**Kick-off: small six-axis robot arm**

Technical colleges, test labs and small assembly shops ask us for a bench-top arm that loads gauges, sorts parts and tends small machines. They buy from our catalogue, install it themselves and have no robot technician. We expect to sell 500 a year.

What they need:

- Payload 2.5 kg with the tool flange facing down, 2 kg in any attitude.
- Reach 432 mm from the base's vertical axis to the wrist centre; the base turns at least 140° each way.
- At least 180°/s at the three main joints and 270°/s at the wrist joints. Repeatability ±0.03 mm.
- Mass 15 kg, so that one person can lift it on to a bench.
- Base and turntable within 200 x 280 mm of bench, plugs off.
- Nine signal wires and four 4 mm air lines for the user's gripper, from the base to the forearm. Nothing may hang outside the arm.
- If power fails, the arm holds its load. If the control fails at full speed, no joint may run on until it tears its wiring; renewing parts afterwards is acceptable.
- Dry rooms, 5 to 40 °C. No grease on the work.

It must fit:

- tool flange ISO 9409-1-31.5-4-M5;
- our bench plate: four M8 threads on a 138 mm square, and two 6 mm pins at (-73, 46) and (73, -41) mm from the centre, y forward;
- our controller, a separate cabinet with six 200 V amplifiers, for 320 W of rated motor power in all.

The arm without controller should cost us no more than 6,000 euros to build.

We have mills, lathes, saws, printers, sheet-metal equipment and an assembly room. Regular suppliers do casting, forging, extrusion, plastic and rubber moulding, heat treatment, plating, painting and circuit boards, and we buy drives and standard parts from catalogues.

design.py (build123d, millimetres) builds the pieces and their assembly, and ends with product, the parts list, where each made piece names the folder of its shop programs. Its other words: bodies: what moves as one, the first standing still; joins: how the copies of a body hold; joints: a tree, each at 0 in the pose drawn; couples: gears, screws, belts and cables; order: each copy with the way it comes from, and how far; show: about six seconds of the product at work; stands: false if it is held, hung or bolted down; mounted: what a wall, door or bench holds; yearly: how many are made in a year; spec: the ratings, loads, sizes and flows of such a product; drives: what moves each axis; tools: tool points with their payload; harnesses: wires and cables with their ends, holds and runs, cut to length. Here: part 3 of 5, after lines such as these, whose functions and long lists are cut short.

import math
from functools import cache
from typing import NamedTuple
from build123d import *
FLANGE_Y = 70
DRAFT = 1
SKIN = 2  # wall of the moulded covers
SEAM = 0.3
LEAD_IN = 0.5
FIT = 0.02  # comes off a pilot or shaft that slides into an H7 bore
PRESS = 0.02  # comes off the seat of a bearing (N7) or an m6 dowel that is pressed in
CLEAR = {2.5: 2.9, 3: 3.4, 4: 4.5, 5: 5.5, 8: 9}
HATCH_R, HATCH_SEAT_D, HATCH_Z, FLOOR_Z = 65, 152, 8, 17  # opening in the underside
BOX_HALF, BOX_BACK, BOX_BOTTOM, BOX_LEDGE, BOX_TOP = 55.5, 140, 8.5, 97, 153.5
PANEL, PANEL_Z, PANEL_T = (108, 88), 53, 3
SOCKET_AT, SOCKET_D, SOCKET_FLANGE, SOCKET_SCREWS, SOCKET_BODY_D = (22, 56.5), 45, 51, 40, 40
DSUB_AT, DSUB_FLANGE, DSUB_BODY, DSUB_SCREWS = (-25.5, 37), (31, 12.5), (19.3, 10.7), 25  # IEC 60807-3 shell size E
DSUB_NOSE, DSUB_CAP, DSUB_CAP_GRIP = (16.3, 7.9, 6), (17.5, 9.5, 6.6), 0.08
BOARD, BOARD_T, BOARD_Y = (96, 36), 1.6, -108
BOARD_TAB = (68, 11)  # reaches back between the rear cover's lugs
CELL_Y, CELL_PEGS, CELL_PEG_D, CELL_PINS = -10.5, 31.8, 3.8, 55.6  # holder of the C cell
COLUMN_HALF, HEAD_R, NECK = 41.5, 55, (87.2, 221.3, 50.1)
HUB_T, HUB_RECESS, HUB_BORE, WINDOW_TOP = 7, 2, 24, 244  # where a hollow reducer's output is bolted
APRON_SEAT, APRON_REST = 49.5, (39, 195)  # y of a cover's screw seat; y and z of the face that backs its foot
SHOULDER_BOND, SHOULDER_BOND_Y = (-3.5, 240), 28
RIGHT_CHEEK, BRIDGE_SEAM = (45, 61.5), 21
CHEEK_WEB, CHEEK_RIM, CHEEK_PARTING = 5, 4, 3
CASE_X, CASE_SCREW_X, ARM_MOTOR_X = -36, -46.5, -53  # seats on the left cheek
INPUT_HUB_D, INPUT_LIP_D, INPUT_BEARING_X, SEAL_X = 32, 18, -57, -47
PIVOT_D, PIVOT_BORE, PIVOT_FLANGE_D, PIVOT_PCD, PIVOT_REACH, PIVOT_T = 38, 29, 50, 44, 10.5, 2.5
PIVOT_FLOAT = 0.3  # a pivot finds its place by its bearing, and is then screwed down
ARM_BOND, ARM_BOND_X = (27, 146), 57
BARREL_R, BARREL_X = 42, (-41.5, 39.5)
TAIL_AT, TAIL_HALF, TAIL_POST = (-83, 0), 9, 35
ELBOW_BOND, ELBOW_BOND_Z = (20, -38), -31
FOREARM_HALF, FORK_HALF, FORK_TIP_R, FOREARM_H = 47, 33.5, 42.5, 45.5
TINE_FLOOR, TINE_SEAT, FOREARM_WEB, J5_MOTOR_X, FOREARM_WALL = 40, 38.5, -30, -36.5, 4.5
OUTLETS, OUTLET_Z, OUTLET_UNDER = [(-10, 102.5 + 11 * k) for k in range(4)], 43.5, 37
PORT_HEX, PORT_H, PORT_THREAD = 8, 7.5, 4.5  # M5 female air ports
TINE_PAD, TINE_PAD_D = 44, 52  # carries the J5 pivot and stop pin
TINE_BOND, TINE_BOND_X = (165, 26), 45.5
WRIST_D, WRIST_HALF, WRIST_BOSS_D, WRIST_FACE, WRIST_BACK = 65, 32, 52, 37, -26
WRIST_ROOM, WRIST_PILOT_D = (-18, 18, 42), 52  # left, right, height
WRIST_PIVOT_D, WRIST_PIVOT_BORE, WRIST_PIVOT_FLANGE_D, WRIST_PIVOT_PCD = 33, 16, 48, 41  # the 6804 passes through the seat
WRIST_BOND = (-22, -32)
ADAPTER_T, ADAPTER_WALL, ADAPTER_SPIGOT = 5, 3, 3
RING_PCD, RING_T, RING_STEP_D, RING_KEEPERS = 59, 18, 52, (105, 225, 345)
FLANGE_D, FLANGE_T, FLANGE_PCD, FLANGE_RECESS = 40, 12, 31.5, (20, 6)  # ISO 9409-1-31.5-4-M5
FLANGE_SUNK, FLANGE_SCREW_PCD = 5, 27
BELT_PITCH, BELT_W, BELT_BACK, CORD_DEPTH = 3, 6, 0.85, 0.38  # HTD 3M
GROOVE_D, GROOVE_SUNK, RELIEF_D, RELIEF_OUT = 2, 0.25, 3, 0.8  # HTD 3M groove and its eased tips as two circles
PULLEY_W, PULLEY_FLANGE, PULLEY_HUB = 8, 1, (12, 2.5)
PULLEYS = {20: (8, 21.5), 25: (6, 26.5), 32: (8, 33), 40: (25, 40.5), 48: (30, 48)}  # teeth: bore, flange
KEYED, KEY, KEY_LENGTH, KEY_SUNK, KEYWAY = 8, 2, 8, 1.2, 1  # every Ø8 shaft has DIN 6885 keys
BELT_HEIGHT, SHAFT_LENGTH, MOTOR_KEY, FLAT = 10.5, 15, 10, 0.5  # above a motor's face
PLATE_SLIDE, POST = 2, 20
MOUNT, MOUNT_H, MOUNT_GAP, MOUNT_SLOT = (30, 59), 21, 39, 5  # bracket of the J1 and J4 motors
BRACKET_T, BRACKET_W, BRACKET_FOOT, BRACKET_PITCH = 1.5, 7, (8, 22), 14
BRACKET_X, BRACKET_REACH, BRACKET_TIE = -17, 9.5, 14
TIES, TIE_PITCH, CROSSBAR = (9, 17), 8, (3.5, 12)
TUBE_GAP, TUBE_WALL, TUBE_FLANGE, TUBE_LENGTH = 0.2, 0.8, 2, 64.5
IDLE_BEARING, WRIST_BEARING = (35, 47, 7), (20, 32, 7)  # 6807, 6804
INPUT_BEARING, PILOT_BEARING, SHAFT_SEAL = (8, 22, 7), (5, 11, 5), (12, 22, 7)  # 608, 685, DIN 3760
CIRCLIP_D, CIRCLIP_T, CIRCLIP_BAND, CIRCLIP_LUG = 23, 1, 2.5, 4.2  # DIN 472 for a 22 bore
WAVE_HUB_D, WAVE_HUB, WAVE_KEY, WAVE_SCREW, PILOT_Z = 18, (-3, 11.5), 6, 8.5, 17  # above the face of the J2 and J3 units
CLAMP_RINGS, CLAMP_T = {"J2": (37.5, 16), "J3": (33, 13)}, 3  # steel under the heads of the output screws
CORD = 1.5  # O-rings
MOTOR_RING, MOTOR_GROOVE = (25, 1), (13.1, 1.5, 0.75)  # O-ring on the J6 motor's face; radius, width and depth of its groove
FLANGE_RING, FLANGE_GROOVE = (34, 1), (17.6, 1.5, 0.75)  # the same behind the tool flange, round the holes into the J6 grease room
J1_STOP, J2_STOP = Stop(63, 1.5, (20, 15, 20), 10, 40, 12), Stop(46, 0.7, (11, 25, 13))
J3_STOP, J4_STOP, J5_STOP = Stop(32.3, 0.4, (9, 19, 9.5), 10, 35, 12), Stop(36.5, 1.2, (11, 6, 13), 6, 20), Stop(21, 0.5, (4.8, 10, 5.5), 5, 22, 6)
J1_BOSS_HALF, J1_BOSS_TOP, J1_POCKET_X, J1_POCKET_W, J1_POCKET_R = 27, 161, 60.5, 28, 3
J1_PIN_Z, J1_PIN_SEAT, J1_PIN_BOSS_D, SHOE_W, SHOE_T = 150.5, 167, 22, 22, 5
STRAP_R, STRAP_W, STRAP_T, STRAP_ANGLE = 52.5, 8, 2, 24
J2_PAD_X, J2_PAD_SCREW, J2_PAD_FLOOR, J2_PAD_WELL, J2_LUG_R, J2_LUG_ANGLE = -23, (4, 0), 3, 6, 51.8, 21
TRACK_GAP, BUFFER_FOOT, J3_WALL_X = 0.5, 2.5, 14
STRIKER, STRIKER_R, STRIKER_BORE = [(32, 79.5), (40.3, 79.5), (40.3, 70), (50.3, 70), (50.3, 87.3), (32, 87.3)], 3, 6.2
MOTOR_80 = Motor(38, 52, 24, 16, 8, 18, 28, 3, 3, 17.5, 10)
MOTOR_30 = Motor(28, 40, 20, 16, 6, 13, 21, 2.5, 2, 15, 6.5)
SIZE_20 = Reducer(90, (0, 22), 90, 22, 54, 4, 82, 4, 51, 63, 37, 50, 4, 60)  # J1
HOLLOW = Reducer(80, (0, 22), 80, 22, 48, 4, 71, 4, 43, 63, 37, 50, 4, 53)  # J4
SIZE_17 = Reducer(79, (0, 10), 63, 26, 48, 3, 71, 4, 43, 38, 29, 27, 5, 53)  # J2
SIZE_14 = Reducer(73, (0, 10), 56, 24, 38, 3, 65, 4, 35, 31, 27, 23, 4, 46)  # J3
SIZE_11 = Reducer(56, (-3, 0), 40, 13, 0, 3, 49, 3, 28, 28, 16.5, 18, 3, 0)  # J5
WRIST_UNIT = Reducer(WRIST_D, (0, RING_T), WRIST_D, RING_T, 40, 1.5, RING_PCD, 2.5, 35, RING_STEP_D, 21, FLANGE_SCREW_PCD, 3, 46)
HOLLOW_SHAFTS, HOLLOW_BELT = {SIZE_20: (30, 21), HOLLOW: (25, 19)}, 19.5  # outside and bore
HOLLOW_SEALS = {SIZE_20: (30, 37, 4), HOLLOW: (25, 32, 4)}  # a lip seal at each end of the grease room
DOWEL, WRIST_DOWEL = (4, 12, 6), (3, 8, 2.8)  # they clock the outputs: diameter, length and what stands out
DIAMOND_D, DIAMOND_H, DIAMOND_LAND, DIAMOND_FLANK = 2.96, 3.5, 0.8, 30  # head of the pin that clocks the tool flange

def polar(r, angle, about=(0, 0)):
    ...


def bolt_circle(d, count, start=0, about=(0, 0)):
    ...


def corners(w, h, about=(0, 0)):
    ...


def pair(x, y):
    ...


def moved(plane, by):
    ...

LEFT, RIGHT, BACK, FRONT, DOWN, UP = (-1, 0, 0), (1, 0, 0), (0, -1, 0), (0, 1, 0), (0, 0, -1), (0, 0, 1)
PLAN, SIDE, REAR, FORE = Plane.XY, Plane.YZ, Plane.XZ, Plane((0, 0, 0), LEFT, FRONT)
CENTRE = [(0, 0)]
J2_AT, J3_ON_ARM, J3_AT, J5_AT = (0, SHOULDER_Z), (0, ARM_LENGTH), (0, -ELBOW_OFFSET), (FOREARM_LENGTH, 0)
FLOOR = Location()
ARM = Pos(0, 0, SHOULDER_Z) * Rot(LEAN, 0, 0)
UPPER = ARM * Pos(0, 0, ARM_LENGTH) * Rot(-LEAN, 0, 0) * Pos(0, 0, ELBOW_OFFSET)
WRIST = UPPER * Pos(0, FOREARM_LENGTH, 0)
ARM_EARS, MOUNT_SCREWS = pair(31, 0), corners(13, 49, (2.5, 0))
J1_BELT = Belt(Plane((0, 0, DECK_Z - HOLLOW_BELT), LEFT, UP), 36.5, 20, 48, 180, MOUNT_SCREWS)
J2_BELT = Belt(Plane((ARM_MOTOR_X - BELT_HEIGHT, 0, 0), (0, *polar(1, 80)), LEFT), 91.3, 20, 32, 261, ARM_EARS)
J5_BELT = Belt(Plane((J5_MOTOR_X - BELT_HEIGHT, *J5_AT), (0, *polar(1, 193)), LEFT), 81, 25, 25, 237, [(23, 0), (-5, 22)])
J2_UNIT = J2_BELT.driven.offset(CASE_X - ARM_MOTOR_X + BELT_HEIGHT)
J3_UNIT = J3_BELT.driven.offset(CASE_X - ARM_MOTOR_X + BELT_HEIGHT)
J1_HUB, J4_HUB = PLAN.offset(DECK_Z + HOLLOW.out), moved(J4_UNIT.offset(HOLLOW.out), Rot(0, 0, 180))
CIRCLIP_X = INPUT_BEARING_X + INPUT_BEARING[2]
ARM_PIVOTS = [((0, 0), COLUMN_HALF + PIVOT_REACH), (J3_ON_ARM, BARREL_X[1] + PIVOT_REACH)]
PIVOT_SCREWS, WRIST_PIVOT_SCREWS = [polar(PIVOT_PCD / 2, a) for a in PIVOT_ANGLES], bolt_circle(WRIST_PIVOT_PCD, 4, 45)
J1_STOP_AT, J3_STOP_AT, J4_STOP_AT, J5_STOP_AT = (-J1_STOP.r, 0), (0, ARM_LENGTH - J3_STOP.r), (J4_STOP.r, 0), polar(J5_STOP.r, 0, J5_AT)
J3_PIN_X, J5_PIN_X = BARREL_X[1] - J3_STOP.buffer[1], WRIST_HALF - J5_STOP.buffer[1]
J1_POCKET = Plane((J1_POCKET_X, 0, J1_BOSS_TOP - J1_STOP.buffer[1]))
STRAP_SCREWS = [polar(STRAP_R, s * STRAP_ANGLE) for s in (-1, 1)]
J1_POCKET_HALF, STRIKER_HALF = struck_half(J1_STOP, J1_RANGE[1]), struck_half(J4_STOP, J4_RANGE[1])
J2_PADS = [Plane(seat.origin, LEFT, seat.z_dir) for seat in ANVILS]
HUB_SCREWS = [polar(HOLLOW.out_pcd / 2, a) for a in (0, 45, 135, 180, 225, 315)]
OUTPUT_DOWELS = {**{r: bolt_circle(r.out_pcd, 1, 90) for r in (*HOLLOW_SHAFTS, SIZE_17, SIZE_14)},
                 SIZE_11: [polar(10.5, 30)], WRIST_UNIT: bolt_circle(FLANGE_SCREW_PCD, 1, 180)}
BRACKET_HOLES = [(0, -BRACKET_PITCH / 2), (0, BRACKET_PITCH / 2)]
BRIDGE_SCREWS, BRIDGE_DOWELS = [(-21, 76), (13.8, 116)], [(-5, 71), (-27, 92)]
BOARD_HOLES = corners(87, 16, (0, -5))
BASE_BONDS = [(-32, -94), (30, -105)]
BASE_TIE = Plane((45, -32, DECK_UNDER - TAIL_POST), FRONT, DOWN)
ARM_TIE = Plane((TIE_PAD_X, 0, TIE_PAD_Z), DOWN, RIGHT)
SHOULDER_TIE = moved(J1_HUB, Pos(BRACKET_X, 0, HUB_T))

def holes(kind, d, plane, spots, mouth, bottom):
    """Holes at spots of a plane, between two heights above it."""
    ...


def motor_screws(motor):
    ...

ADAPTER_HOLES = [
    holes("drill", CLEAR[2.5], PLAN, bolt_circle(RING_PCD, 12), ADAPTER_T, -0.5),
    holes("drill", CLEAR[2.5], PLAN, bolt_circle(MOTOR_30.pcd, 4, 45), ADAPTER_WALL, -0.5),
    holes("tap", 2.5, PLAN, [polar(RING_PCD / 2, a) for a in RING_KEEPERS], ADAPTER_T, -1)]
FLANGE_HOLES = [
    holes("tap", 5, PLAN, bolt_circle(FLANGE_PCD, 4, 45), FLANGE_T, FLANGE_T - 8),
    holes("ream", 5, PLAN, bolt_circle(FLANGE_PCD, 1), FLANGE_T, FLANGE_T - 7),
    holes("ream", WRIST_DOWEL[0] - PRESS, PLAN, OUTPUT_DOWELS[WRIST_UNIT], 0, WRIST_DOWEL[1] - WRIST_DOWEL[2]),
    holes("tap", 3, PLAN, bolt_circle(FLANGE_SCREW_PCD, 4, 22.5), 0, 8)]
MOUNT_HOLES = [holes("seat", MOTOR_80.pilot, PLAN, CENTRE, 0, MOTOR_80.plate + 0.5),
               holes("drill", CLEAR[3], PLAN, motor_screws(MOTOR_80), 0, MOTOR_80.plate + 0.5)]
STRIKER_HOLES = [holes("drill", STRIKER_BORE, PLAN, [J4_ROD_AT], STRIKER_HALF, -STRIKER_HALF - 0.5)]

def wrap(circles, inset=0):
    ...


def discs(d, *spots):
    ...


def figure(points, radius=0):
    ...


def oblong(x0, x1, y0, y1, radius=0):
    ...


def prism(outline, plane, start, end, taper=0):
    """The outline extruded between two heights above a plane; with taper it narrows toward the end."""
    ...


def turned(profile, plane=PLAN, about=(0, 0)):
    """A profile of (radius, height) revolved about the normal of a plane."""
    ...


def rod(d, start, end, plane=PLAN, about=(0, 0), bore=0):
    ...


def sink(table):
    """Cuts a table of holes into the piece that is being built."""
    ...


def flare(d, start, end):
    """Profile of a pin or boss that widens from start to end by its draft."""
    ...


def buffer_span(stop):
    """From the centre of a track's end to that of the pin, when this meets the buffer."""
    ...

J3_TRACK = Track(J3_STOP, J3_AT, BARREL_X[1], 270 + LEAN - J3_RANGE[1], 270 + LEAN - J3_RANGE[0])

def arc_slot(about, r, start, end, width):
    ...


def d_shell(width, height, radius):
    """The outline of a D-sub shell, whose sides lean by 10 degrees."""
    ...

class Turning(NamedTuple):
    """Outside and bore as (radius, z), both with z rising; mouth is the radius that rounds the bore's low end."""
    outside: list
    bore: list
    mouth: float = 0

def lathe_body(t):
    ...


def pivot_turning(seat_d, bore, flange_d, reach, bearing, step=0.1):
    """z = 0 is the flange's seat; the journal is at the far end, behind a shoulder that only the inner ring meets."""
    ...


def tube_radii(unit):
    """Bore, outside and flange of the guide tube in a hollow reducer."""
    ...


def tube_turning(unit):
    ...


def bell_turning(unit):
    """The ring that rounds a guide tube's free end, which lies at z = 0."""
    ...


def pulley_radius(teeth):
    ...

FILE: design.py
def pulley_turning(teeth):
    """z = 0 is the belt's middle. The two pulleys of a belt carry their flanges on opposite sides."""
    bore, flange = [d / 2 for d in PULLEYS[teeth]]
    r, low, high = pulley_radius(teeth), -PULLEY_W / 2 - PULLEY_FLANGE, PULLEY_W / 2
    hub = [(PULLEY_HUB[0] / 2, high), (PULLEY_HUB[0] / 2, high + PULLEY_HUB[1])] if teeth == J2_BELT.driven_teeth else []
    end = hub[-1][1] if hub else high
    return Turning([(flange, low), (flange, -high), (r, -high), (r, high), *hub],
                   [(bore + 0.3, low), (bore, low + 0.3), (bore, end - 0.3), (bore + 0.3, end)])


def pulley_grooves(teeth):
    """Diameter and centres of the grooves, and of the cuts that ease the tips."""
    return [(d, bolt_circle(2 * (pulley_radius(teeth) + out), teeth, 180 / teeth)) for d, out in ((GROOVE_D, -GROOVE_SUNK), (RELIEF_D, RELIEF_OUT))]


def pulley_holes(teeth):
    return [holes("tap", 3, SIDE, CENTRE, pulley_radius(teeth), PULLEYS[teeth][0] / 2 - 1.5)]


def pivot_holes(screws):
    return [holes("drill", 3 + 2 * PIVOT_FLOAT, PLAN, screws, -PIVOT_T, 0.5)]


PIVOT = pivot_turning(PIVOT_D, PIVOT_BORE, PIVOT_FLANGE_D, PIVOT_REACH, IDLE_BEARING)
WRIST_PIVOT = pivot_turning(WRIST_PIVOT_D, WRIST_PIVOT_BORE, WRIST_PIVOT_FLANGE_D, TINE_PAD - WRIST_HALF, WRIST_BEARING, FORK_HALF - WRIST_HALF)

# The input shaft's z = 0 is the reducer's mounting face. It stands between the 608 and the 685; its seal runs on the collar.
SHAFT_R, TIP_R, COLLAR_R = (INPUT_BEARING[0] - FIT / 2) / 2, (PILOT_BEARING[0] - FIT / 2) / 2, SHAFT_SEAL[0] / 2
SHAFT_ENDS, COLLAR, TIP_SHOULDER = (-32.5, PILOT_Z + PILOT_BEARING[2]), (CIRCLIP_X - CASE_X, WAVE_HUB[0]), (3.25, PILOT_Z - 0.1)
SHAFT_KEYS = (ARM_MOTOR_X - BELT_HEIGHT - CASE_X, WAVE_KEY)
INPUT_SHAFT = Turning([(SHAFT_R - LEAD_IN, SHAFT_ENDS[0]), (SHAFT_R, SHAFT_ENDS[0] + LEAD_IN), (SHAFT_R, COLLAR[0]), (COLLAR_R - 0.6, COLLAR[0]),
                       (COLLAR_R, COLLAR[0] + 1.5), (COLLAR_R, COLLAR[1]), (SHAFT_R, COLLAR[1]), (SHAFT_R, TIP_SHOULDER[1] - 1.5), TIP_SHOULDER,
                       (TIP_R, TIP_SHOULDER[1]), (TIP_R, SHAFT_ENDS[1] - LEAD_IN), (TIP_R - LEAD_IN, SHAFT_ENDS[1])], [])

MOTOR_ADAPTER = Turning(
    [((WRIST_PILOT_D - FIT) / 2 - LEAD_IN, -ADAPTER_SPIGOT), ((WRIST_PILOT_D - FIT) / 2, LEAD_IN - ADAPTER_SPIGOT), ((WRIST_PILOT_D - FIT) / 2, 0),
     (WRIST_D / 2 - 0.3, 0), (WRIST_D / 2, 0.3), (WRIST_D / 2, ADAPTER_T - 0.3), (WRIST_D / 2 - 0.3, ADAPTER_T)],
    [(MOTOR_30.d / 2 + 2, -ADAPTER_SPIGOT), (MOTOR_30.d / 2 + 2, 0), (MOTOR_30.pilot / 2, 0), (MOTOR_30.pilot / 2, ADAPTER_WALL),
     (WRIST_UNIT.pilot_d / 2, ADAPTER_WALL), (WRIST_UNIT.pilot_d / 2, ADAPTER_T - 0.3), (WRIST_UNIT.pilot_d / 2 + 0.3, ADAPTER_T)])

TOOL_FLANGE = Turning(
    [((FLANGE_D - FIT) / 2 - LEAD_IN, 0), ((FLANGE_D - FIT) / 2, LEAD_IN), ((FLANGE_D - FIT) / 2, FLANGE_T - LEAD_IN), ((FLANGE_D - FIT) / 2 - LEAD_IN, FLANGE_T)],
    [])


def make_pivot():
    with BuildPart() as pivot:
        add(lathe_body(PIVOT))
        sink(pivot_holes(PIVOT_SCREWS))
    return pivot.part


def make_wrist_pivot():
    with BuildPart() as pivot:
        add(lathe_body(WRIST_PIVOT))
        sink(pivot_holes(WRIST_PIVOT_SCREWS))
    return pivot.part


def key_outline():
    with BuildSketch() as outline:
        SlotOverall(KEY_LENGTH, KEY)
    return outline.sketch


def key_floor(plane):
    """The floor of a keyseat on the x side of a shaft along the plane's normal."""
    return moved(plane, Pos(KEYED / 2 - KEY_SUNK, 0) * Rot(0, 90, 0))


def keyseat(z):
    return prism(key_outline(), key_floor(PLAN.offset(z)), 0, KEY)


def keyway(start, end):
    return prism(oblong(0, KEYED / 2 + KEYWAY, -KEY / 2, KEY / 2), PLAN, start, end)


def make_input_shaft():
    with BuildPart() as shaft:
        add(lathe_body(INPUT_SHAFT))
        add([keyseat(z) for z in SHAFT_KEYS], mode=Mode.SUBTRACT)
    return shaft.part


def make_guide_tube():
    with BuildPart() as tube:
        add(lathe_body(tube_turning(HOLLOW)))
    return tube.part


def make_base_guide_tube():
    with BuildPart() as tube:
        add(lathe_body(tube_turning(SIZE_20)))
    return tube.part


def make_bell_mouth():
    with BuildPart() as ring:
        add(lathe_body(bell_turning(HOLLOW)))
    return ring.part


def make_base_bell_mouth():
    with BuildPart() as ring:
        add(lathe_body(bell_turning(SIZE_20)))
    return ring.part


def make_motor_adapter():
    r, width, depth = MOTOR_GROOVE
    with BuildPart() as adapter:
        add(lathe_body(MOTOR_ADAPTER))
        add(rod(2 * r + width, 0, depth, bore=2 * r - width), mode=Mode.SUBTRACT)
        sink(ADAPTER_HOLES)
    return adapter.part


def make_tool_flange():
    r, width, depth = FLANGE_GROOVE
    with BuildPart() as flange:
        add(lathe_body(TOOL_FLANGE))
        add(rod(2 * r + width, 0, depth, bore=2 * r - width), mode=Mode.SUBTRACT)
        sink([holes("seat", FLANGE_RECESS[0], PLAN, CENTRE, FLANGE_T, FLANGE_T - FLANGE_RECESS[1]), *FLANGE_HOLES])
    return flange.part


def pulley(teeth):
    with BuildPart() as wheel:
        add(lathe_body(pulley_turning(teeth)))
        for d, spots in pulley_grooves(teeth):
            extrude(discs(d, *spots), PULLEY_W / 2, both=True, mode=Mode.SUBTRACT)
        if PULLEYS[teeth][0] == KEYED:
            add(keyway(-PULLEY_W, PULLEY_W), mode=Mode.SUBTRACT)
        sink(pulley_holes(teeth))
    return wheel.part


def make_pulley_20():
    return pulley(20)


def make_pulley_25():
    return pulley(25)


def make_pulley_32():
    return pulley(32)


def make_pulley_40():
    return pulley(40)


def make_pulley_48():
    return pulley(48)


# ================================================================ brackets and sheet pieces
def make_motor_bracket():
    """Carries the J1 or J4 motor over its belt, and leads its heat into the casting."""
    with BuildPart() as bracket:
        with BuildSketch():
            Rectangle(*MOUNT)
            with Locations(*MOUNT_SCREWS):
                SlotCenterToCenter(PLATE_SLIDE, MOUNT_SLOT, mode=Mode.SUBTRACT)
        extrude(amount=MOUNT_H)
        with BuildSketch(PLAN.offset(MOTOR_80.plate)):
            Rectangle(MOUNT[0], MOUNT_GAP)
        extrude(amount=MOUNT_H, mode=Mode.SUBTRACT)
        sink(MOUNT_HOLES)
    return bracket.part


def motor_plate_outline(motor, belt):
    """The slots run along the belt, so that the motor slides to tension it."""
    with BuildSketch() as outline:
        for ear in belt.ears:
            add(wrap([(0, 0, motor.hub), (*ear, motor.ear)]))
        with Locations(*belt.ears):
            SlotCenterToCenter(PLATE_SLIDE, CLEAR[3], mode=Mode.SUBTRACT)
        add(discs(CLEAR[motor.screw], *motor_screws(motor)), mode=Mode.SUBTRACT)
        Circle(motor.pilot / 2 + 0.15, mode=Mode.SUBTRACT)
    return outline.sketch


def motor_plate(motor, belt):
    with BuildPart() as plate:
        extrude(motor_plate_outline(motor, belt), motor.plate, dir=UP)
    return plate.part


def make_arm_motor_plate():
    return motor_plate(MOTOR_80, J2_BELT)


def make_forearm_motor_plate():
    return motor_plate(MOTOR_30, J5_BELT)


def clamp_ring(axis, r):
    outside, bore = CLAMP_RINGS[axis]
    with BuildPart() as ring:
        with BuildSketch():
            Circle(outside / 2)
            Circle(bore / 2, mode=Mode.SUBTRACT)
            with PolarLocations(r.out_pcd / 2, 6):
                Circle(CLEAR[r.out_screw] / 2, mode=Mode.SUBTRACT)
        extrude(amount=CLAMP_T)
    return ring.part


def make_j2_clamp_ring():
    return clamp_ring("J2", SIZE_17)


def make_j3_clamp_ring():
    return clamp_ring("J3", SIZE_14)


def bracket_blank(ties):
    """A foot with two screw holes, and a tongue with a crossbar on each side of a cable tie."""
    with BuildSketch() as outline:
        Rectangle(*BRACKET_FOOT)
        Rectangle(ties[-1] + TIE_PITCH / 2, BRACKET_W, align=(Align.MIN, Align.CENTER))
        with Locations(*[(x + s * TIE_PITCH / 2, 0) for x in ties for s in (-1, 1)]):
            Rectangle(*CROSSBAR)
        fillet(outline.vertices(), 0.8)
        add(discs(CLEAR[3], *BRACKET_HOLES), mode=Mode.SUBTRACT)
    return outline.sketch


def make_tie_plate():
    with BuildPart() as plate:
        extrude(bracket_blank(TIES), BRACKET_T, dir=UP)
    return plate.part


def make_cable_bracket():
    t, x = BRACKET_T, BRACKET_REACH
    blank = bracket_blank([BRACKET_TIE])
    with BuildPart() as bracket:
        extrude(blank, t, dir=UP)
        split(bisect_by=SIDE.offset(x - 2 * t), keep=Keep.BOTTOM)
        with BuildSketch(REAR) as section:
            Polygon((2 * t, 0), (x, 0), (x, 4 * t), (x - t, 4 * t), (x - t, t), (2 * t, t), align=None)
            fillet(section.vertices().sort_by_distance((x, 0))[0], 2 * t)
            fillet(section.vertices().sort_by_distance((x - t, t))[0], t)
        extrude(amount=BRACKET_W / 2, both=True)
        add(prism(blank, Plane((x, 0, 0), UP, LEFT), 0, t).split(PLAN.offset(4 * t)))
    return bracket.part


def board_outline():
    (w, h), (tab, more) = BOARD, BOARD_TAB
    right = [(tab / 2, -h / 2 - more), (tab / 2, -h / 2), (w / 2, -h / 2), (w / 2, h / 2)]
    return right + [(-x, y) for x, y in right[::-1]]


def make_encoder_board():
    with BuildPart() as board:
        with BuildSketch():
            Polygon(*board_outline(), align=None)
            add([discs(3.2, *BOARD_HOLES), discs(CELL_PEG_D, *pair(CELL_PEGS / 2, CELL_Y))], mode=Mode.SUBTRACT)
        extrude(amount=BOARD_T)
    return board.part


# ================================================================ end stops
def make_j1_buffer():
    width, height, length = J1_STOP.buffer
    with BuildPart() as buffer:
        with BuildSketch():
            Rectangle(width, length)
        extrude(amount=height)
    return buffer.part


def make_buffer_shoe():
    with BuildPart() as shoe:
        with BuildSketch():
            RectangleRounded(SHOE_W, J1_STOP.buffer[1] - SEAM, 1)
        extrude(amount=SHOE_T)
    return shoe.part


def make_buffer_strap():
    with BuildPart() as strap:
        with BuildSketch():
            add(arc_slot((0, 0), STRAP_R, -STRAP_ANGLE, STRAP_ANGLE, STRAP_W))
            add(discs(CLEAR[3], *STRAP_SCREWS), mode=Mode.SUBTRACT)
        extrude(amount=STRAP_T, dir=UP)
    return strap.part


def make_j2_buffer():
    width, height, length = J2_STOP.buffer
    with BuildPart() as buffer:
        with BuildSketch():
            RectangleRounded(height, width, 1)
        extrude(amount=length, taper=DRAFT / 2)
        well = [(0, 0), (CLEAR[3] / 2, 0), (CLEAR[3] / 2, J2_PAD_FLOOR), *flare(J2_PAD_WELL, J2_PAD_FLOOR, length)]
        add(turned(well, PLAN, J2_PAD_SCREW), mode=Mode.SUBTRACT)
    return buffer.part


def track_buffer(stop):
    """Its back lies in the round end of the track and its hollow face takes the pin, so that both bear over their whole width."""
    (width, height, _), span = stop.buffer, buffer_span(stop)
    with BuildPart() as buffer:
        with BuildSketch() as foot:
            Circle(stop.lane / 2)
            Rectangle(2 * stop.lane, width, mode=Mode.INTERSECT)
            add(discs(stop.pin, (span, 0)), mode=Mode.SUBTRACT)
        extrude(amount=-BUFFER_FOOT)
        with BuildSketch():
            add(foot.sketch)
            Rectangle(span - 0.32 * stop.pin, width, align=(Align.MIN, Align.CENTER))
            add(discs(stop.pin, (span, 0)), mode=Mode.SUBTRACT)
        extrude(amount=height, taper=DRAFT / 2)
    return buffer.part


def make_j3_buffer():
    return track_buffer(J3_STOP)


def make_j5_buffer():
    return track_buffer(J5_STOP)


def make_j4_buffer():
    outside, bore, length = J4_STOP.buffer
    with BuildPart() as buffer:
        add(rod(outside, 0, length, bore=bore))
    return buffer.part


def make_striker():
    """Its nose stands in the way of the J4 stop pin; its tail lies beside the reducer's case, and keeps it from turning on its rod."""
    with BuildPart() as striker:
        with BuildSketch() as outline:
            Polygon(*STRIKER, align=None)
            fillet(outline.vertices().sort_by_distance(STRIKER[1])[0], STRIKER_R)
        extrude(amount=STRIKER_HALF, both=True)
        sink(STRIKER_HOLES)
    return striker.part


# ================================================================ bought: motors
POWER_SOCKET, SIGNAL_SOCKET = ((0, 4.5), (14.4, 5.7), 4.7), ((0, -4.5), (9.2, 4.6), 3.2)  # JST PA 6 and GH 6


def motor_length(m):
    return m.stator + m.brake + m.encoder


def make_stator(m):
    """Frame, windings and both bearings; the mounting face is z = 0."""
    with BuildPart() as stator:
        add([rod(m.d, -m.stator, 0), rod(m.pilot - FIT, 0, 1.8)])
        add([rod(m.shaft + FIT, -m.stator, 2), rod(0.55 * m.d + 1, 6 - m.stator, -9)], mode=Mode.SUBTRACT)
        add([rod(m.d + 1, z - 0.4, z, bore=m.d - 0.6) for z in (-9, 0.4 - m.stator)], mode=Mode.SUBTRACT)
        extrude(discs(m.screw, *motor_screws(m)), -7.5, dir=UP, mode=Mode.SUBTRACT)
    return stator.part


def make_rotor(m):
    """Shaft with magnets, brake disc and code disc."""
    disc, code = -m.stator - m.brake + 5, -m.stator - m.brake - 4
    with BuildPart() as rotor:
        add([rod(m.shaft - FIT / 2, code, SHAFT_LENGTH), rod(0.55 * m.d, 6.05 - m.stator, -9.05),
             rod(0.75 * m.d, disc, disc + 2), rod(0.65 * m.d, code, code + 1)])
        chamfer(rotor.edges().sort_by(Axis.Z)[-1], 0.3)
        if m.shaft == KEYED:
            add(keyseat(MOTOR_KEY), mode=Mode.SUBTRACT)
        else:
            with Locations((m.shaft / 2, 0, SHAFT_LENGTH)):
                Box(2 * FLAT, m.shaft, 2 * (SHAFT_LENGTH - 4), mode=Mode.SUBTRACT)
    return rotor.part


def make_brake(m):
    end = -m.stator - m.brake
    with BuildPart() as brake:
        add(rod(m.d, end, -m.stator, bore=m.shaft + 2))
        add([rod(0.75 * m.d + 1, end + 4.7, end + 7.3), rod(m.d + 1, end, end + 0.4, bore=m.d - 0.6)], mode=Mode.SUBTRACT)
    return brake.part


def make_encoder(m):
    """The cap with the read head, and the sockets for power and signals."""
    end = -motor_length(m)
    with BuildPart() as encoder:
        add(rod(m.d, end, end + m.encoder))
        chamfer(encoder.edges().sort_by(Axis.Z)[0], 1.5)
        add(rod(m.d - 5, end + 8, end + m.encoder), mode=Mode.SUBTRACT)
        for at, size, depth in (POWER_SOCKET, SIGNAL_SOCKET):
            with Locations((*at, end)):
                Box(*size, 2 * depth, mode=Mode.SUBTRACT)
    return encoder.part


# ================================================================ bought: strain wave reducers
def case_screws(r):
    return bolt_circle(r.pcd, 12) if r is WRIST_UNIT else bolt_circle(r.pcd, 6, 30 * (r in (SIZE_17, SIZE_14)))


def output_screws(r):
    if r is WRIST_UNIT:
        return bolt_circle(r.out_pcd, 4, 22.5)
    return HUB_SCREWS if r in HOLLOW_SHAFTS else bolt_circle(r.out_pcd, 6)


def cup_heights(r):
    """Rim and floor of the flexible cup, and the start of the crossed roller race."""
    return {SIZE_20: (2, 20, 14), HOLLOW: (2, 20, 14), SIZE_17: (0, 17, 18), SIZE_14: (0, 15, 16), SIZE_11: (1, 9, 7.5), WRIST_UNIT: (4, 13, 11.5)}[r]


def race(r, gap):
    """The V of the crossed roller bearing, and the journal that its seal runs on."""
    start, journal = cup_heights(r)[2], (RING_STEP_D - 4 if r is WRIST_UNIT else r.cup_d + 6) / 2 + gap
    return [(0, start - 0.5 - gap), (journal, start - 0.5 - gap), (journal, start), (journal + 2, start + 2), (journal, start + 4), (journal, r.body), (0, r.body)]


def make_reducer_case(r):
    """Rigid toothed ring, outer race and input cover."""
    rim = cup_heights(r)[0]
    shaft = HOLLOW_SHAFTS[r][0] + FIT if r in HOLLOW_SHAFTS else MOTOR_30.shaft + FIT if r is SIZE_11 else r.cup_d
    with BuildPart() as case:
        add([rod(r.flange_d, *r.flange), rod(r.body_d - FIT * (r is SIZE_11), 0, r.body)])
        if r.pilot_d:
            add(rod(r.pilot_d - FIT, -r.pilot, 0))
            chamfer(case.edges().sort_by(Axis.Z)[0], LEAD_IN)
            add(rod(r.seal + 2 * CORD + 0.6, 0, 0.8 * CORD, bore=r.seal - 0.6), mode=Mode.SUBTRACT)
        chamfer(case.edges().sort_by(Axis.Z)[-1], LEAD_IN)
        add([rod(shaft, -r.pilot, r.body), rod(r.cup_d + 1.6, rim - 0.5, r.body), turned(race(r, 0.02))], mode=Mode.SUBTRACT)
        add(prism(discs(r.screw if r in (SIZE_17, SIZE_14) else CLEAR[r.screw], *case_screws(r)), PLAN, *r.flange), mode=Mode.SUBTRACT)
        if r in HOLLOW_SEALS:
            add(rod(HOLLOW_SEALS[r][1], -r.pilot, HOLLOW_SEALS[r][2] - r.pilot), mode=Mode.SUBTRACT)
        if r is WRIST_UNIT:
            keepers = [polar(r.pcd / 2, a) for a in RING_KEEPERS]
            add([prism(discs(CLEAR[2.5], *keepers), PLAN, 0, RING_T), prism(discs(4.8, *keepers), PLAN, RING_T - 2.5, RING_T)], mode=Mode.SUBTRACT)
            add([rod(WRIST_D + 1, z, z + 0.5, bore=WRIST_D - 0.8) for z in (6, 11)], mode=Mode.SUBTRACT)
    return case.part


def output_thread(r):
    return 6.5 if r is SIZE_11 else 11


def output_dowel(r):
    return WRIST_DOWEL if r in (SIZE_11, WRIST_UNIT) else DOWEL


def make_reducer_output(r):
    """Flexible cup, inner race and output flange."""
    rim, floor, _ = cup_heights(r)
    pin, length, proud = output_dowel(r)
    with BuildPart() as output:
        add([rod(r.cup_d + 1.4, rim, r.body), turned(race(r, 0)), rod(min(r.out_d - FIT, r.cup_d + 9), r.body, r.out), rod(r.out_d - FIT, r.body + 0.4, r.out)])
        chamfer(output.edges().sort_by(Axis.Z)[-1], LEAD_IN)
        add(rod(r.cup_d, rim, floor), mode=Mode.SUBTRACT)
        if r is WRIST_UNIT:
            add([prism(discs(CLEAR[3], *output_screws(r)), PLAN, floor, r.out), rod(FLANGE_D, r.out - FLANGE_SUNK, r.out)], mode=Mode.SUBTRACT)
            add(prism(discs(pin, *OUTPUT_DOWELS[r]), PLAN, floor, r.out), mode=Mode.SUBTRACT)
        else:
            add(prism(discs(r.out_screw, *output_screws(r)), PLAN, r.out - output_thread(r), r.out), mode=Mode.SUBTRACT)
            add(prism(discs(pin - PRESS, *OUTPUT_DOWELS[r]), PLAN, r.out + proud - length, r.out), mode=Mode.SUBTRACT)
        if r in HOLLOW_SHAFTS:
            add([rod(HOLLOW_SHAFTS[r][0] + FIT, floor, r.out), rod(2 * tube_radii(r)[2], r.out - TUBE_FLANGE, r.out)], mode=Mode.SUBTRACT)
            add(rod(HOLLOW_SEALS[r][1], floor, floor + HOLLOW_SEALS[r][2]), mode=Mode.SUBTRACT)
        if r in (SIZE_17, SIZE_14):
            add([rod(PILOT_BEARING[1] - PRESS / 2, floor, SHAFT_ENDS[1]), rod(PILOT_BEARING[1] - 2, floor, SHAFT_ENDS[1] + 1)], mode=Mode.SUBTRACT)
    return output.part


WRIST_HUB_D, WRIST_SET_SCREW = 15, 1.8  # the screw's height is above the J6 unit's face

def make_wave_generator(r):
    """The cam with its thin ball bearing, on a hub, a hollow shaft or a stub shaft."""
    rim = cup_heights(r)[0]
    with BuildPart() as generator:
        with BuildSketch(PLAN.offset(rim)):
            Ellipse(r.cup_d / 2 - 0.05, r.cup_d / 2 - 0.6)
            if r not in HOLLOW_SHAFTS:
                add(discs(3, *bolt_circle(0.65 * r.cup_d, 8)), mode=Mode.SUBTRACT)
        extrude(amount=5.5)
        if r in HOLLOW_SHAFTS:
            d, bore = HOLLOW_SHAFTS[r]
            add(rod(d - FIT / 2, -HOLLOW_BELT - 5, 31))
            Hole(bore / 2)
            with Locations((-d / 2, 0, -HOLLOW_BELT - 1)):
                Box(2 * FLAT, d, 9, mode=Mode.SUBTRACT)
        elif r is SIZE_11:
            d, belt = MOTOR_30.shaft, BELT_HEIGHT - TINE_SEAT - J5_MOTOR_X
            add(rod(d - FIT / 2, -belt - 5, 7))
            with Locations((d / 2, 0, -belt - 1)):
                Box(2 * FLAT, d, 9, mode=Mode.SUBTRACT)
        elif r is WRIST_UNIT:
            add(rod(WRIST_HUB_D, -1, rim))
            add([rod(MOTOR_30.shaft, -1, rim + 6), rod(3, 0, WRIST_HUB_D / 2, SIDE, (0, WRIST_SET_SCREW))], mode=Mode.SUBTRACT)
        else:
            add(rod(WAVE_HUB_D, *WAVE_HUB))
            add([rod(KEYED, *WAVE_HUB), keyway(*WAVE_HUB), rod(3, 0, WAVE_HUB_D / 2, SIDE, (0, WAVE_SCREW))], mode=Mode.SUBTRACT)
    return generator.part


# ================================================================ bought: belts, bearings, fittings, fasteners
def make_belt(belt):
    pitch = [(0, 0, pulley_radius(belt.driven_teeth) + CORD_DEPTH), (belt.span, 0, pulley_radius(belt.motor_teeth) + CORD_DEPTH)]
    (_, _, big), (_, _, small) = pitch
    slope = math.asin((big - small) / belt.span)
    arc, run = big * (math.pi / 2 + slope), belt.span * math.cos(slope)
    count = round(belt.length / BELT_PITCH)
    step = 2 * (arc + run + small * (math.pi / 2 - slope)) / count
    teeth, sunk = [], CORD_DEPTH + GROOVE_SUNK
    for k in range((count + 1) // 2):
        s = (k + 0.5) * step
        if s < arc + run:
            x, y = polar(max(s - arc, 0), -math.degrees(slope), polar(big - sunk, 180 - math.degrees(min(s, arc) / big)))
        else:
            x, y = polar(small - sunk, 90 - math.degrees(slope + (s - arc - run) / small), (belt.span, 0))
        teeth += [(x, y), (x, -y)] if y > 0.1 else [(x, 0)]
    with BuildPart() as band:
        with BuildSketch():
            add(wrap(pitch, -BELT_BACK))
            add(wrap(pitch, CORD_DEPTH), mode=Mode.SUBTRACT)
            add(discs(GROOVE_D - 0.3, *teeth))
        extrude(amount=BELT_W / 2, both=True)
    return band.part


def make_bearing_ring(size, outer):
    bore, outside, width = size
    between = bore + 0.32 * (outside - bore)
    with BuildPart() as ring:
        add(rod(outside, 0, width, bore=between + FIT) if outer else rod(between, 0, width, bore=bore))
        chamfer(ring.edges().filter_by(GeomType.CIRCLE).group_by(SortBy.RADIUS)[-outer], 0.3)
    return ring.part


def make_circlip():
    r = CIRCLIP_D / 2
    lugs = [polar(r - CIRCLIP_LUG + 1.9, a) for a in (-28, 28)]
    with BuildPart() as clip:
        with BuildSketch():
            Circle(r)
            with Locations((0.5, 0)):
                Circle(r - CIRCLIP_BAND + 0.5, mode=Mode.SUBTRACT)
            add(figure([(0, 0), polar(2 * r, -25), polar(2 * r, 25)]), mode=Mode.SUBTRACT)
            add(discs(3.8, *lugs))
            add(discs(2, *lugs), mode=Mode.SUBTRACT)
        extrude(amount=CIRCLIP_T)
    return clip.part


def make_shaft_seal():
    """The lip points along z, toward the grease."""
    bore, outside, width = SHAFT_SEAL[0] / 2, SHAFT_SEAL[1] / 2, SHAFT_SEAL[2]
    with BuildPart() as seal:
        add(turned([(bore + 0.6, 0), (outside - 0.3, 0), (outside, LEAD_IN), (outside, width), (outside - 1.2, width), (outside - 1.2, 1.5),
                    (bore + 1.8, 1.5), (bore + 1.8, width - 1), (bore + 0.8, width - 1), (bore - 0.2, width - 2), (bore + 0.6, width - 4)]))
    return seal.part


def make_hollow_seal(r):
    """A slim seal without a spring; the lip points along z, toward the grease."""
    bore, outside, width = HOLLOW_SEALS[r][0] / 2, HOLLOW_SEALS[r][1] / 2, HOLLOW_SEALS[r][2]
    with BuildPart() as seal:
        add(turned([(bore + 0.6, 0), (outside, 0), (outside, width), (outside - 1, width), (outside - 1, 1),
                    (bore + 1.3, 1), (bore + 0.6, width - 0.4), (bore - 0.2, width - 0.8)]))
    return seal.part


def make_key():
    with BuildPart() as key:
        extrude(key_outline(), KEY, dir=UP)
    return key.part


def make_o_ring(bore, cord=CORD):
    with BuildPart() as ring:
        Torus((bore + cord) / 2, cord / 2)
    return ring.part


def hexagon(across):
    with BuildSketch() as outline:
        RegularPolygon(across / 2, 6, major_radius=False)
    return outline.sketch


HEADS = {"ISO4762": {2.5: (4.5, 2.5, 2), 3: (5.5, 3, 2.5), 4: (7, 4, 3), 5: (8.5, 5, 4)},  # diameter, height, key
         "ISO7380": {4: (7.6, 2.2, 2.5)}, "ISO7045": {3: (5.6, 2.4, 3), 4: (8, 3.1, 4.4)}}


def make_screw(standard, d, length):
    head, height, key = HEADS[standard][d]
    crown = {"ISO4762": [(head / 2, 0.9 * height), (0.45 * head, height)],
             "ISO7380": [(head / 2, 0.15 * height), (0.42 * head, 0.55 * height), (0.22 * head, height)],
             "ISO7045": [(head / 2, 0.45 * height), (0.43 * head, 0.8 * height), (0.3 * head, height)]}[standard]
    with BuildPart() as screw:
        add(turned([(0, -length), (0.38 * d, -length), (d / 2, 0.12 * d - length), (d / 2, 0), (head / 2, 0), *crown, (0, height)]))
        with BuildSketch(PLAN.offset(height)):
            if standard == "ISO7045":
                Rectangle(key, key / 4)
                Rectangle(key / 4, key)
            else:
                add(hexagon(key))
        extrude(amount=-0.55 * height, mode=Mode.SUBTRACT)
    return screw.part


PLAIN_WASHERS = {3: (3.2, 7, 0.5), 4: (4.3, 9, 0.8)}  # ISO 7089: bore, outside, thickness


def make_washer(d):
    bore, outside, t = PLAIN_WASHERS[d]
    with BuildPart() as washer:
        add(rod(outside, 0, t, bore=bore))
    return washer.part


def make_washer_screw(d, length):
    """A cap screw with a captive washer, whose underside is z = 0."""
    _, outside, t = PLAIN_WASHERS[d]
    with BuildPart() as screw:
        add([Pos(0, 0, t) * make_screw("ISO4762", d, length), rod(outside, 0, t)])
    return screw.part


JACK_POST, JACK_STUD = (4.75, 5.8), 5


def make_jack_post():
    """A D-sub's female screw lock: an M3 stud below z = 0 and a 4-40 UNC hole at its top."""
    with BuildPart() as post:
        extrude(hexagon(JACK_POST[0]), JACK_POST[1], dir=UP)
        add(rod(3, -JACK_STUD, 0))
        add(rod(2.85, 1, JACK_POST[1]), mode=Mode.SUBTRACT)
    return post.part


def make_set_screw(length):
    with BuildPart() as screw:
        add(turned([(0, -length), (1.15, -length), (1.5, 0.35 - length), (1.5, 0), (0, 0)]))
        extrude(hexagon(1.5), -0.39 * length, dir=UP, mode=Mode.SUBTRACT)
    return screw.part


def make_dowel(d, length):
    with BuildPart() as pin:
        add(rod(d, 0, length))
        chamfer(pin.edges().filter_by(GeomType.CIRCLE), d / 10)
    return pin.part


def make_diamond_pin():
    """The head stands on z = 0. It is relieved to two lands on the y axis, so that it holds along y and has room along x."""
    d, length, _ = WRIST_DOWEL
    slope = math.tan(math.radians(DIAMOND_FLANK))
    half = (DIAMOND_LAND + slope * math.sqrt(DIAMOND_D ** 2 - DIAMOND_LAND ** 2)) / 2
    with BuildPart() as pin:
        add(make_dowel(DIAMOND_D, length))
        extrude(figure([(half, 0), (0, half / slope), (-half, 0), (0, -half / slope)]), DIAMOND_H, dir=UP, mode=Mode.INTERSECT)
        add(rod(d, DIAMOND_H, length))
        chamfer(pin.edges().sort_by(Axis.Z)[-1], d / 10)
    return pin.part


def make_nut(d, across, height):
    with BuildPart() as nut:
        extrude(hexagon(across), height, dir=UP)
        Hole(d / 2)
    return nut.part


WASHER_T = 0.5


def make_lock_washer(d):
    with BuildPart() as washer:
        with BuildSketch():
            Circle(d)
            Circle(PLAIN_WASHERS[d][0] / 2, mode=Mode.SUBTRACT)
            with PolarLocations(d, 11):
                Rectangle(0.45 * d, 0.4, mode=Mode.SUBTRACT)
        extrude(amount=WASHER_T)
    return washer.part


def make_spacer(length):
    """A hexagon spacer with an M3 stud below z = 0 and an M3 hole at its top."""
    with BuildPart() as spacer:
        extrude(hexagon(5.5), length, dir=UP)
        add(rod(3, -6, 0))
        add(rod(3, length - 8, length), mode=Mode.SUBTRACT)
    return spacer.part


def make_hole_plug():
    with BuildPart() as plug:
        add(turned([(0, 0.8), (4, 0.8), (4.5, 0), (3.85, 0), (3.85, -3.5), (3.4, -4), (2.8, -4), (2.8, -0.2), (0, -0.2)]))
    return plug.part


SOCKET_T, SOCKET_DEPTH, DSUB_T, DSUB_SHELL, DSUB_DEPTH = 3, 14, 1, 4.5, 9


def make_main_socket():
    """A shell size 28 box receptacle with its dust cap on; z = 0 is the panel."""
    with BuildPart() as socket:
        with BuildSketch():
            RectangleRounded(SOCKET_FLANGE, SOCKET_FLANGE, 3)
            add(discs(CLEAR[3], *corners(SOCKET_SCREWS, SOCKET_SCREWS)), mode=Mode.SUBTRACT)
        extrude(amount=SOCKET_T)
        add([rod(SOCKET_BODY_D, -SOCKET_DEPTH, 0), rod(SOCKET_D - 3, SOCKET_T, 7), rod(SOCKET_D, 7, 19)])
        chamfer(socket.edges().sort_by(Axis.Z)[-1], 0.6)
        add(rod(SOCKET_D - 6, 4, 17), mode=Mode.SUBTRACT)
    return socket.part


def make_signal_socket():
    with BuildPart() as socket:
        with BuildSketch():
            RectangleRounded(*DSUB_FLANGE, 1)
            add(discs(3.1, *bolt_circle(DSUB_SCREWS, 2)), mode=Mode.SUBTRACT)
        extrude(amount=DSUB_T)
        extrude(d_shell(*DSUB_NOSE[:2], 2.5), DSUB_T + DSUB_NOSE[2], dir=UP)
        extrude(d_shell(*DSUB_BODY, 3), -DSUB_SHELL, dir=UP)
        extrude(d_shell(13.5, 5.5, 1), -DSUB_DEPTH, dir=UP)
        pins = [(1.385 * k, 1.42 * (1 - 2 * (k % 2))) for k in range(-4, 5)]
        add(prism(discs(1.1, *pins), PLAN, DSUB_T + 1, DSUB_T + DSUB_NOSE[2]), mode=Mode.SUBTRACT)
    return socket.part


def make_signal_cap():
    with BuildPart() as cap:
        with BuildSketch():
            RectangleRounded(*DSUB_CAP[:2], 0.8)
        extrude(amount=DSUB_CAP[2])
        extrude(d_shell(*[size - DSUB_CAP_GRIP for size in DSUB_NOSE[:2]], 2.5), DSUB_NOSE[2], dir=UP, mode=Mode.SUBTRACT)
    return cap.part


AIR_UNION_DEPTH, AIR_BARB, AIR_BARB_Z = 14, 10, -4.5
OUTLET_STEM = OUTLET_Z + PORT_H - PORT_THREAD - OUTLET_UNDER


def make_air_union():
    """A bulkhead push-in union for Ø4 tube; z = 0 is the panel."""
    with BuildPart() as union:
        extrude(hexagon(11), 4, dir=UP)
        add([rod(8, -AIR_UNION_DEPTH, 0), rod(9.6, 4, 8), rod(6, 8, 9), rod(8, 9, 10)])
        add([rod(2.5, -AIR_UNION_DEPTH, 0), rod(4, 0, 10)], mode=Mode.SUBTRACT)
    return union.part


def make_air_outlet():
    """A bulkhead elbow with a barb for Ø4 tube; z = 0 is the inside of the wall."""
    with BuildPart() as elbow:
        Box(8, 8, 8, align=(Align.CENTER, Align.CENTER, Align.MAX))
        add([rod(5, 0, OUTLET_STEM), rod(3.2, 0, AIR_BARB, SIDE, (0, AIR_BARB_Z))])
        add([rod(2.5, AIR_BARB_Z - 1.5, OUTLET_STEM), rod(2, 0, AIR_BARB, SIDE, (0, AIR_BARB_Z))], mode=Mode.SUBTRACT)
    return elbow.part


def make_air_port():
    """A coupling that holds an outlet's stem, sealed on it, and takes the user's M5 fitting and gasket on its top face."""
    with BuildPart() as port:
        extrude(hexagon(PORT_HEX), PORT_H, dir=UP)
        add(turned([(2.5, 0), (PORT_HEX, 0), (PORT_HEX, PORT_H - 2), (PORT_HEX / 2 - 0.1, PORT_H), (2.5, PORT_H)]), mode=Mode.INTERSECT)
    return port.part


USER_SOCKET_DEPTH, USER_BARREL = 10, (14, 2, 5)
USER_CAP_D, USER_CAP_H = 20, 4


def make_user_socket():
    with BuildPart() as socket:
        add([rod(12, -USER_SOCKET_DEPTH, 0), rod(USER_CAP_D, 0, USER_BARREL[1]), rod(*USER_BARREL)])
        add([rod(11, 1, USER_BARREL[2], bore=8.6), prism(discs(1, (0, 0), *bolt_circle(5.6, 8)), PLAN, 1, USER_BARREL[2])], mode=Mode.SUBTRACT)
    return socket.part


def make_dust_cap():
    d, start, end = USER_BARREL
    with BuildPart() as cap:
        add(rod(USER_CAP_D, 0, USER_CAP_H))
        chamfer(cap.edges().filter_by(GeomType.CIRCLE), LEAD_IN)
        extrude(discs(3, *bolt_circle(USER_CAP_D + 1.6, 12, 15)), USER_CAP_H, dir=UP, mode=Mode.SUBTRACT)
        add(turned([(0, USER_CAP_H), (3, USER_CAP_H), (2.4, USER_CAP_H + 0.7), (0, USER_CAP_H + 0.7)]))
        add(rod(d, 0, end - start + 0.2), mode=Mode.SUBTRACT)
    return cap.part


# ================================================================ copies, in the order of assembly
# Cap screws are grade 12.9; they and all set screws and spacers take medium threadlocker
PLACES, BODIES, ORDER, JOINS = {}, {"base": []}, [], []
LINKS = {"base": FLOOR, "shoulder": FLOOR, "lower arm": ARM, "elbow": UPPER, "forearm": UPPER, "wrist": WRIST, "flange": WRIST}


def fit(piece, body, *planes, link=None):
    """Enters copies of a piece, on planes of a link, and gives their names."""
    names = []
    for plane in planes:
        PLACES.setdefault(piece, []).append(LINKS[link or body] * plane.location)
        names.append(f"{piece}-{len(PLACES[piece])}")
    BODIES.setdefault(body, []).extend(names)
    return names


def point(link, at, plane=PLAN):
    return [round(v, 3) for v in (LINKS[link] * Pos(plane.from_local_coords(at))).position]


def way(link, direction):
    return [round(v, 5) for v in (LINKS[link] * Pos(direction)).position - LINKS[link].position]


def on(plane, spots, height, out=1, turn=0):
    """Planes at spots of a plane, facing along its normal (out = 1) or against it."""
    return [moved(plane, Pos(*s, height) * Rot(90 - 90 * out, 0, turn)) for s in spots]


def put(names, link=None, direction=None, travel=60):
    return {"put": names, "from": way(link, direction), "travel": travel} if link else {"put": names}


def push(piece, body, planes, travel=60, link=None, sense=1):
    """The step for copies that come in along their own z."""
    return put(fit(piece, body, *planes, link=link), link or body, planes[0].z_dir * sense, travel)


def group(name, steps, link, direction, travel=150):
    return [{"group": name, "steps": steps}, put(["@" + name], link, direction, travel)]


def set_screw(body, link, plane, shaft, length=4):
    """A set screw along a plane's x, down on the key or the flat of a shaft."""
    tip = shaft / 2 + (KEY - KEY_SUNK if shaft == KEYED else -FLAT)
    return push(f"Set screw M3x{length}", body, [moved(plane, Pos(tip + length, 0) * Rot(0, 90, 0))], 25, link)


def key(body, link, plane):
    return push("Key", body, [key_floor(plane)], 10, link)


def joined(step, host, how="press"):
    """Enters the join of each copy of a step with the copy that holds it."""
    JOINS.extend([name, host, how] for name in step["put"] if "inner ring" not in name)
    return step


def dowel_step(r, body, output, host):
    d, length, proud = output_dowel(r)
    return joined(push(f"Dowel {d}x{length}", body, on(output, OUTPUT_DOWELS[r], r.out + proud - length)), host)


def o_ring(r, body, link, unit):
    return push(f"O-ring {r.seal}", body, [unit.offset(0.4 * CORD)], 40, link, -1)


def motor_parts(watts, body, rotor, link, face, shaft):
    names = [n for part in ("stator", "brake", "encoder") for n in fit(f"Motor {watts} W {part}", body, face, link=link)]
    return names + fit(f"Motor {watts} W rotor", rotor, shaft, link=link)


def reducer_parts(name, axis, body, unit, output_body, output):
    return (fit(f"{name} case", body, unit) + fit(f"{name} output", output_body, output)
            + fit(f"{name} wave generator", f"{axis} input", unit, link=body))


def motor_steps(axis, watts, m, belt, body, plate):
    """A motor with its plate or bracket and its pulley."""
    shaft = moved(belt.motor, Rot(0, 0, 180 / belt.motor_teeth * (belt.length // BELT_PITCH % 2)))
    wheel = shaft.offset(BELT_HEIGHT)
    return [put(motor_parts(watts, body, f"{axis} rotor", body, belt.motor, shaft)),
            push(plate, body, [belt.motor]),
            push(f"Cap screw M{m.screw}x8", body, on(belt.motor, motor_screws(m), m.plate)),
            *([key(f"{axis} rotor", body, shaft.offset(MOTOR_KEY))] if m.shaft == KEYED else []),
            push(f"Pulley {belt.motor_teeth}", f"{axis} rotor", [wheel], link=body),
            set_screw(f"{axis} rotor", body, wheel, m.shaft, 3 if m.shaft == KEYED else 4)]


def belt_steps(axis, belt, body, screw, height, out=1):
    """The belt goes on slack; then the motor is drawn back with a spring balance and screwed down."""
    return [{"put": fit(f"{axis} belt", body, belt.plane), "in_place": "wound"},  # an endless belt is slipped over its pulleys
            push(screw, body, on(belt.motor, belt.ears, height, out))]


def hollow_joint(axis, name, r, belt, body, output_body, hub, watts, m, tube, bell):
    """J1 or J4: the hollow reducer with its pulley and the guide tube for the loom, and the motor on its bracket."""
    unit, output = belt.plane.offset(HOLLOW_BELT), hub.offset(-r.out)
    seals = fit(f"{name} seal", body, unit.offset(-r.pilot)) + fit(f"{name} seal", output_body, *on(output, CENTRE, cup_heights(r)[1] + HOLLOW_SEALS[r][2], -1))
    return [*group(f"{axis} unit", [put(reducer_parts(name, axis, body, unit, output_body, output) + seals),
                                    dowel_step(r, output_body, output, f"{name} output-1"),
                                    o_ring(r, body, body, unit),
                                    push(f"Pulley {belt.driven_teeth}", f"{axis} input", [belt.driven], link=body),
                                    set_screw(f"{axis} input", body, belt.driven, HOLLOW_SHAFTS[r][0]),
                                    joined(push(tube, output_body, on(hub, CENTRE, 0, -1), 100, sense=-1), f"{name} output-1", "glue"),
                                    joined(push(bell, output_body, [hub.offset(-TUBE_LENGTH)], sense=-1), f"{tube}-1", "glue")], body, unit.z_dir),
            push("Cap screw M4x30", body, on(unit, case_screws(r), r.body)),
            *group(f"{axis} motor", motor_steps(axis, watts, m, belt, body, "Motor bracket"), body, -unit.z_dir, 200),
            *belt_steps(axis, belt, body, "Washer screw M4x30", 0, -1)]


def arm_unit(axis, r, unit, output_body, at, casting):
    """J2 or J3: the reducer with its input shaft, dowelled and bolted by its output to the web of the inner link."""
    output, shaft, name = moved(SIDE, Pos(*at, CASE_X)), f"{axis} input", f"{axis} reducer"
    idle = COLUMN_HALF if axis == "J2" else BARREL_X[1]
    return [*group(f"{axis} unit", [
                put(fit(f"{name} case", "lower arm", unit) + fit(f"{name} output", output_body, output)),
                dowel_step(r, output_body, output, f"{name} output-1"),
                joined(bearing("685", output_body, shaft, "lower arm", on(unit, CENTRE, SHAFT_ENDS[1], -1)[0]), f"{name} output-1"),
                o_ring(r, "lower arm", "lower arm", unit),
                *group(f"{axis} shaft", [put(fit("Input shaft", shaft, unit, link="lower arm")),
                                         key(shaft, "lower arm", unit.offset(WAVE_KEY)),
                                         push(f"{name} wave generator", shaft, [unit], link="lower arm"),
                                         set_screw(shaft, "lower arm", unit.offset(WAVE_SCREW), KEYED)], "base", LEFT)], "base", LEFT),
            push(f"{axis} clamp ring", output_body, [output.offset(r.out + HUB_T)], 80),
            push(f"Cap screw M{r.out_screw}x20", output_body, on(output, output_screws(r), r.out + HUB_T + CLAMP_T), 80),
            joined(bearing("6807", output_body, "lower arm", output_body, on(SIDE, [at], idle - IDLE_BEARING[2])[0]), casting)]


def bearing(size, outer_body, inner_body, link, plane):
    names = fit(f"Bearing {size} outer ring", outer_body, plane, link=link) + fit(f"Bearing {size} inner ring", inner_body, plane, link=link)
    return put(names, link, plane.z_dir, 100)


def hub_steps(body, hub):
    return push("Cap screw M4x16", body, on(hub, HUB_SCREWS, HUB_T), 180)


def bracket_steps(piece, body, plane, path=None):
    return [{"put": fit(piece, body, plane), "path": path or [way(body, plane.z_dir * 100)]},
            push("Cap screw M3x6", body, on(plane, BRACKET_HOLES, BRACKET_T), 20)]


def cover_steps(piece, body, plane, direction, seats):
    return [put(fit(piece, body, plane), body, direction, 100), *[push("Pan screw M3x8", body, seat) for seat in seats]]


def earth_steps(body, seat, d=4, length=8):
    travel = 150 if body == "base" else 60
    return [push("Lock washer" + " M3" * (d == 3), body, [seat], travel), push(f"Earth screw M{d}x{length}", body, [seat.offset(WASHER_T)], travel)]


def shoulder_cover_steps(s):
    return [put(fit("Shoulder cover", "shoulder", moved(PLAN, Rot(0, 0, 90 - 90 * s))), "base", (0, s, 0), 150),
            push("Pan screw M4x8", "shoulder", on(FORE, [J2_AT], s * (APRON_SEAT + SKIN), s))]


PANEL_FACE = REAR.offset(BOX_BACK + PANEL_T)
FLANGE_SEAT = FORE.offset(FLANGE_Y - FLANGE_T)
# faces under the earth screws; x is the way that the wire leaves
EARTHS = {"supply": Plane((*BASE_BONDS[0], FLOOR_Z), RIGHT, UP),
          "base": Plane((*BASE_BONDS[1], FLOOR_Z), FRONT, UP),
          "shoulder": Plane((SHOULDER_BOND[0], SHOULDER_BOND_Y, SHOULDER_BOND[1]), RIGHT, FRONT),
          "lower arm": Plane((ARM_BOND_X, *ARM_BOND), DOWN, RIGHT),
          "elbow": Plane((*ELBOW_BOND, ELBOW_BOND_Z), RIGHT, UP),
          "forearm": Plane((TINE_BOND_X, *TINE_BOND), BACK, RIGHT),
          "wrist": Plane((*WRIST_BOND, 0), (*polar(1, -65), 0), UP)}

# base and J1
ORDER += [put(fit("Base", "base", PLAN)),
          *group("J1 buffer", [put(fit("J1 buffer", "base", J1_POCKET)),
                               *[joined(push("Buffer shoe", "base", on(REAR, [(J1_POCKET_X, J1_BOSS_TOP - J1_STOP.buffer[1] / 2)], s * J1_STOP.buffer[2] / 2, s)),
                                        "J1 buffer-1", "glue") for s in (-1, 1)]], "base", UP),
          push("Buffer strap", "base", [PLAN.offset(J1_BOSS_TOP)]),
          push("Cap screw M3x8", "base", on(PLAN, STRAP_SCREWS, J1_BOSS_TOP + STRAP_T)),
          push(f"Spacer {TAIL_POST}", "base", on(BASE_TIE, BRACKET_HOLES, -TAIL_POST)),
          *bracket_steps("Tie plate", "base", BASE_TIE, [[0, 0, -20], [-20, 10, 0], [0, 0, -100]]),
          *hollow_joint("J1", "J1 reducer", SIZE_20, J1_BELT, "base", "shoulder", J1_HUB, 80, MOTOR_80, "Base guide tube", "Base bell mouth")]
# shoulder and J2
ORDER += [*group("shoulder", [put(fit("Shoulder", "shoulder", PLAN)),
                              joined(push("J1 stop pin", "shoulder", on(PLAN, [J1_STOP_AT], J1_PIN_Z), sense=-1), "Shoulder-1")], "base", UP),
          hub_steps("shoulder", J1_HUB),
          *bracket_steps("Cable bracket", "shoulder", SHOULDER_TIE, [[0, 0, 6], [-8, 0, 0], [0, 100, 0]]),
          *arm_unit("J2", SIZE_17, J2_UNIT, "shoulder", J2_AT, "Shoulder-1"),
          *[step for seat in J2_PADS for step in (push("J2 buffer", "shoulder", [seat], 100),
                                                  push("Pan screw M3x8", "shoulder", on(seat, [J2_PAD_SCREW], J2_PAD_FLOOR), 100))],
          *shoulder_cover_steps(-1)]
# lower arm, elbow housing and J3
ORDER += group("lower arm", [
    put(fit("Lower arm", "lower arm", PLAN)),
    *[bearing("608", "lower arm", f"{axis} input", "lower arm", on(SIDE, [at], INPUT_BEARING_X)[0]) for axis, at in (("J2", (0, 0)), ("J3", J3_ON_ARM))],
    push("Circlip 22", "lower arm", on(SIDE, [(0, 0), J3_ON_ARM], CIRCLIP_X)),
    joined(push("Shaft seal", "lower arm", on(SIDE, [(0, 0), J3_ON_ARM], SEAL_X)), "Lower arm-1"),
    joined(push("Dowel 4x12", "lower arm", on(SIDE, BRIDGE_DOWELS, BRIDGE_SEAM - 7)), "Lower arm-1")], "base", LEFT, 200)
ORDER += [push("Cap screw M4x20", "lower arm", on(J2_UNIT, case_screws(SIZE_17), CASE_SCREW_X - CASE_X, -1)),
          *group("elbow", [put(fit("Elbow housing", "elbow", PLAN)),
                           *arm_unit("J3", SIZE_14, J3_UNIT, "elbow", J3_AT, "Elbow housing-1"),
                           joined(push("J3 buffer", "elbow", J3_TRACK.seats), "Elbow housing-1", "glue")], "base", RIGHT, 200),
          push("Cap screw M4x20", "lower arm", on(J3_UNIT, case_screws(SIZE_14), CASE_SCREW_X - CASE_X, -1)),
          *group("second cheek", [put(fit("Second cheek", "lower arm", PLAN)),
                                  joined(push("J3 stop pin", "lower arm", on(SIDE, [J3_STOP_AT], J3_PIN_X), sense=-1), "Second cheek-1")], "base", RIGHT),
          push("Cap screw M5x40", "lower arm", on(SIDE, BRIDGE_SCREWS, RIGHT_CHEEK[0] + CHEEK_WEB - 1))]
for at, seat in ARM_PIVOTS:
    ORDER += [push("Pivot", "lower arm", on(SIDE, [at], seat, -1), sense=-1),
              push("Cap screw M3x8", "lower arm", on(moved(SIDE, Pos(*at)), PIVOT_SCREWS, seat + PIVOT_T))]
ORDER += bracket_steps("Tie plate", "lower arm", ARM_TIE)
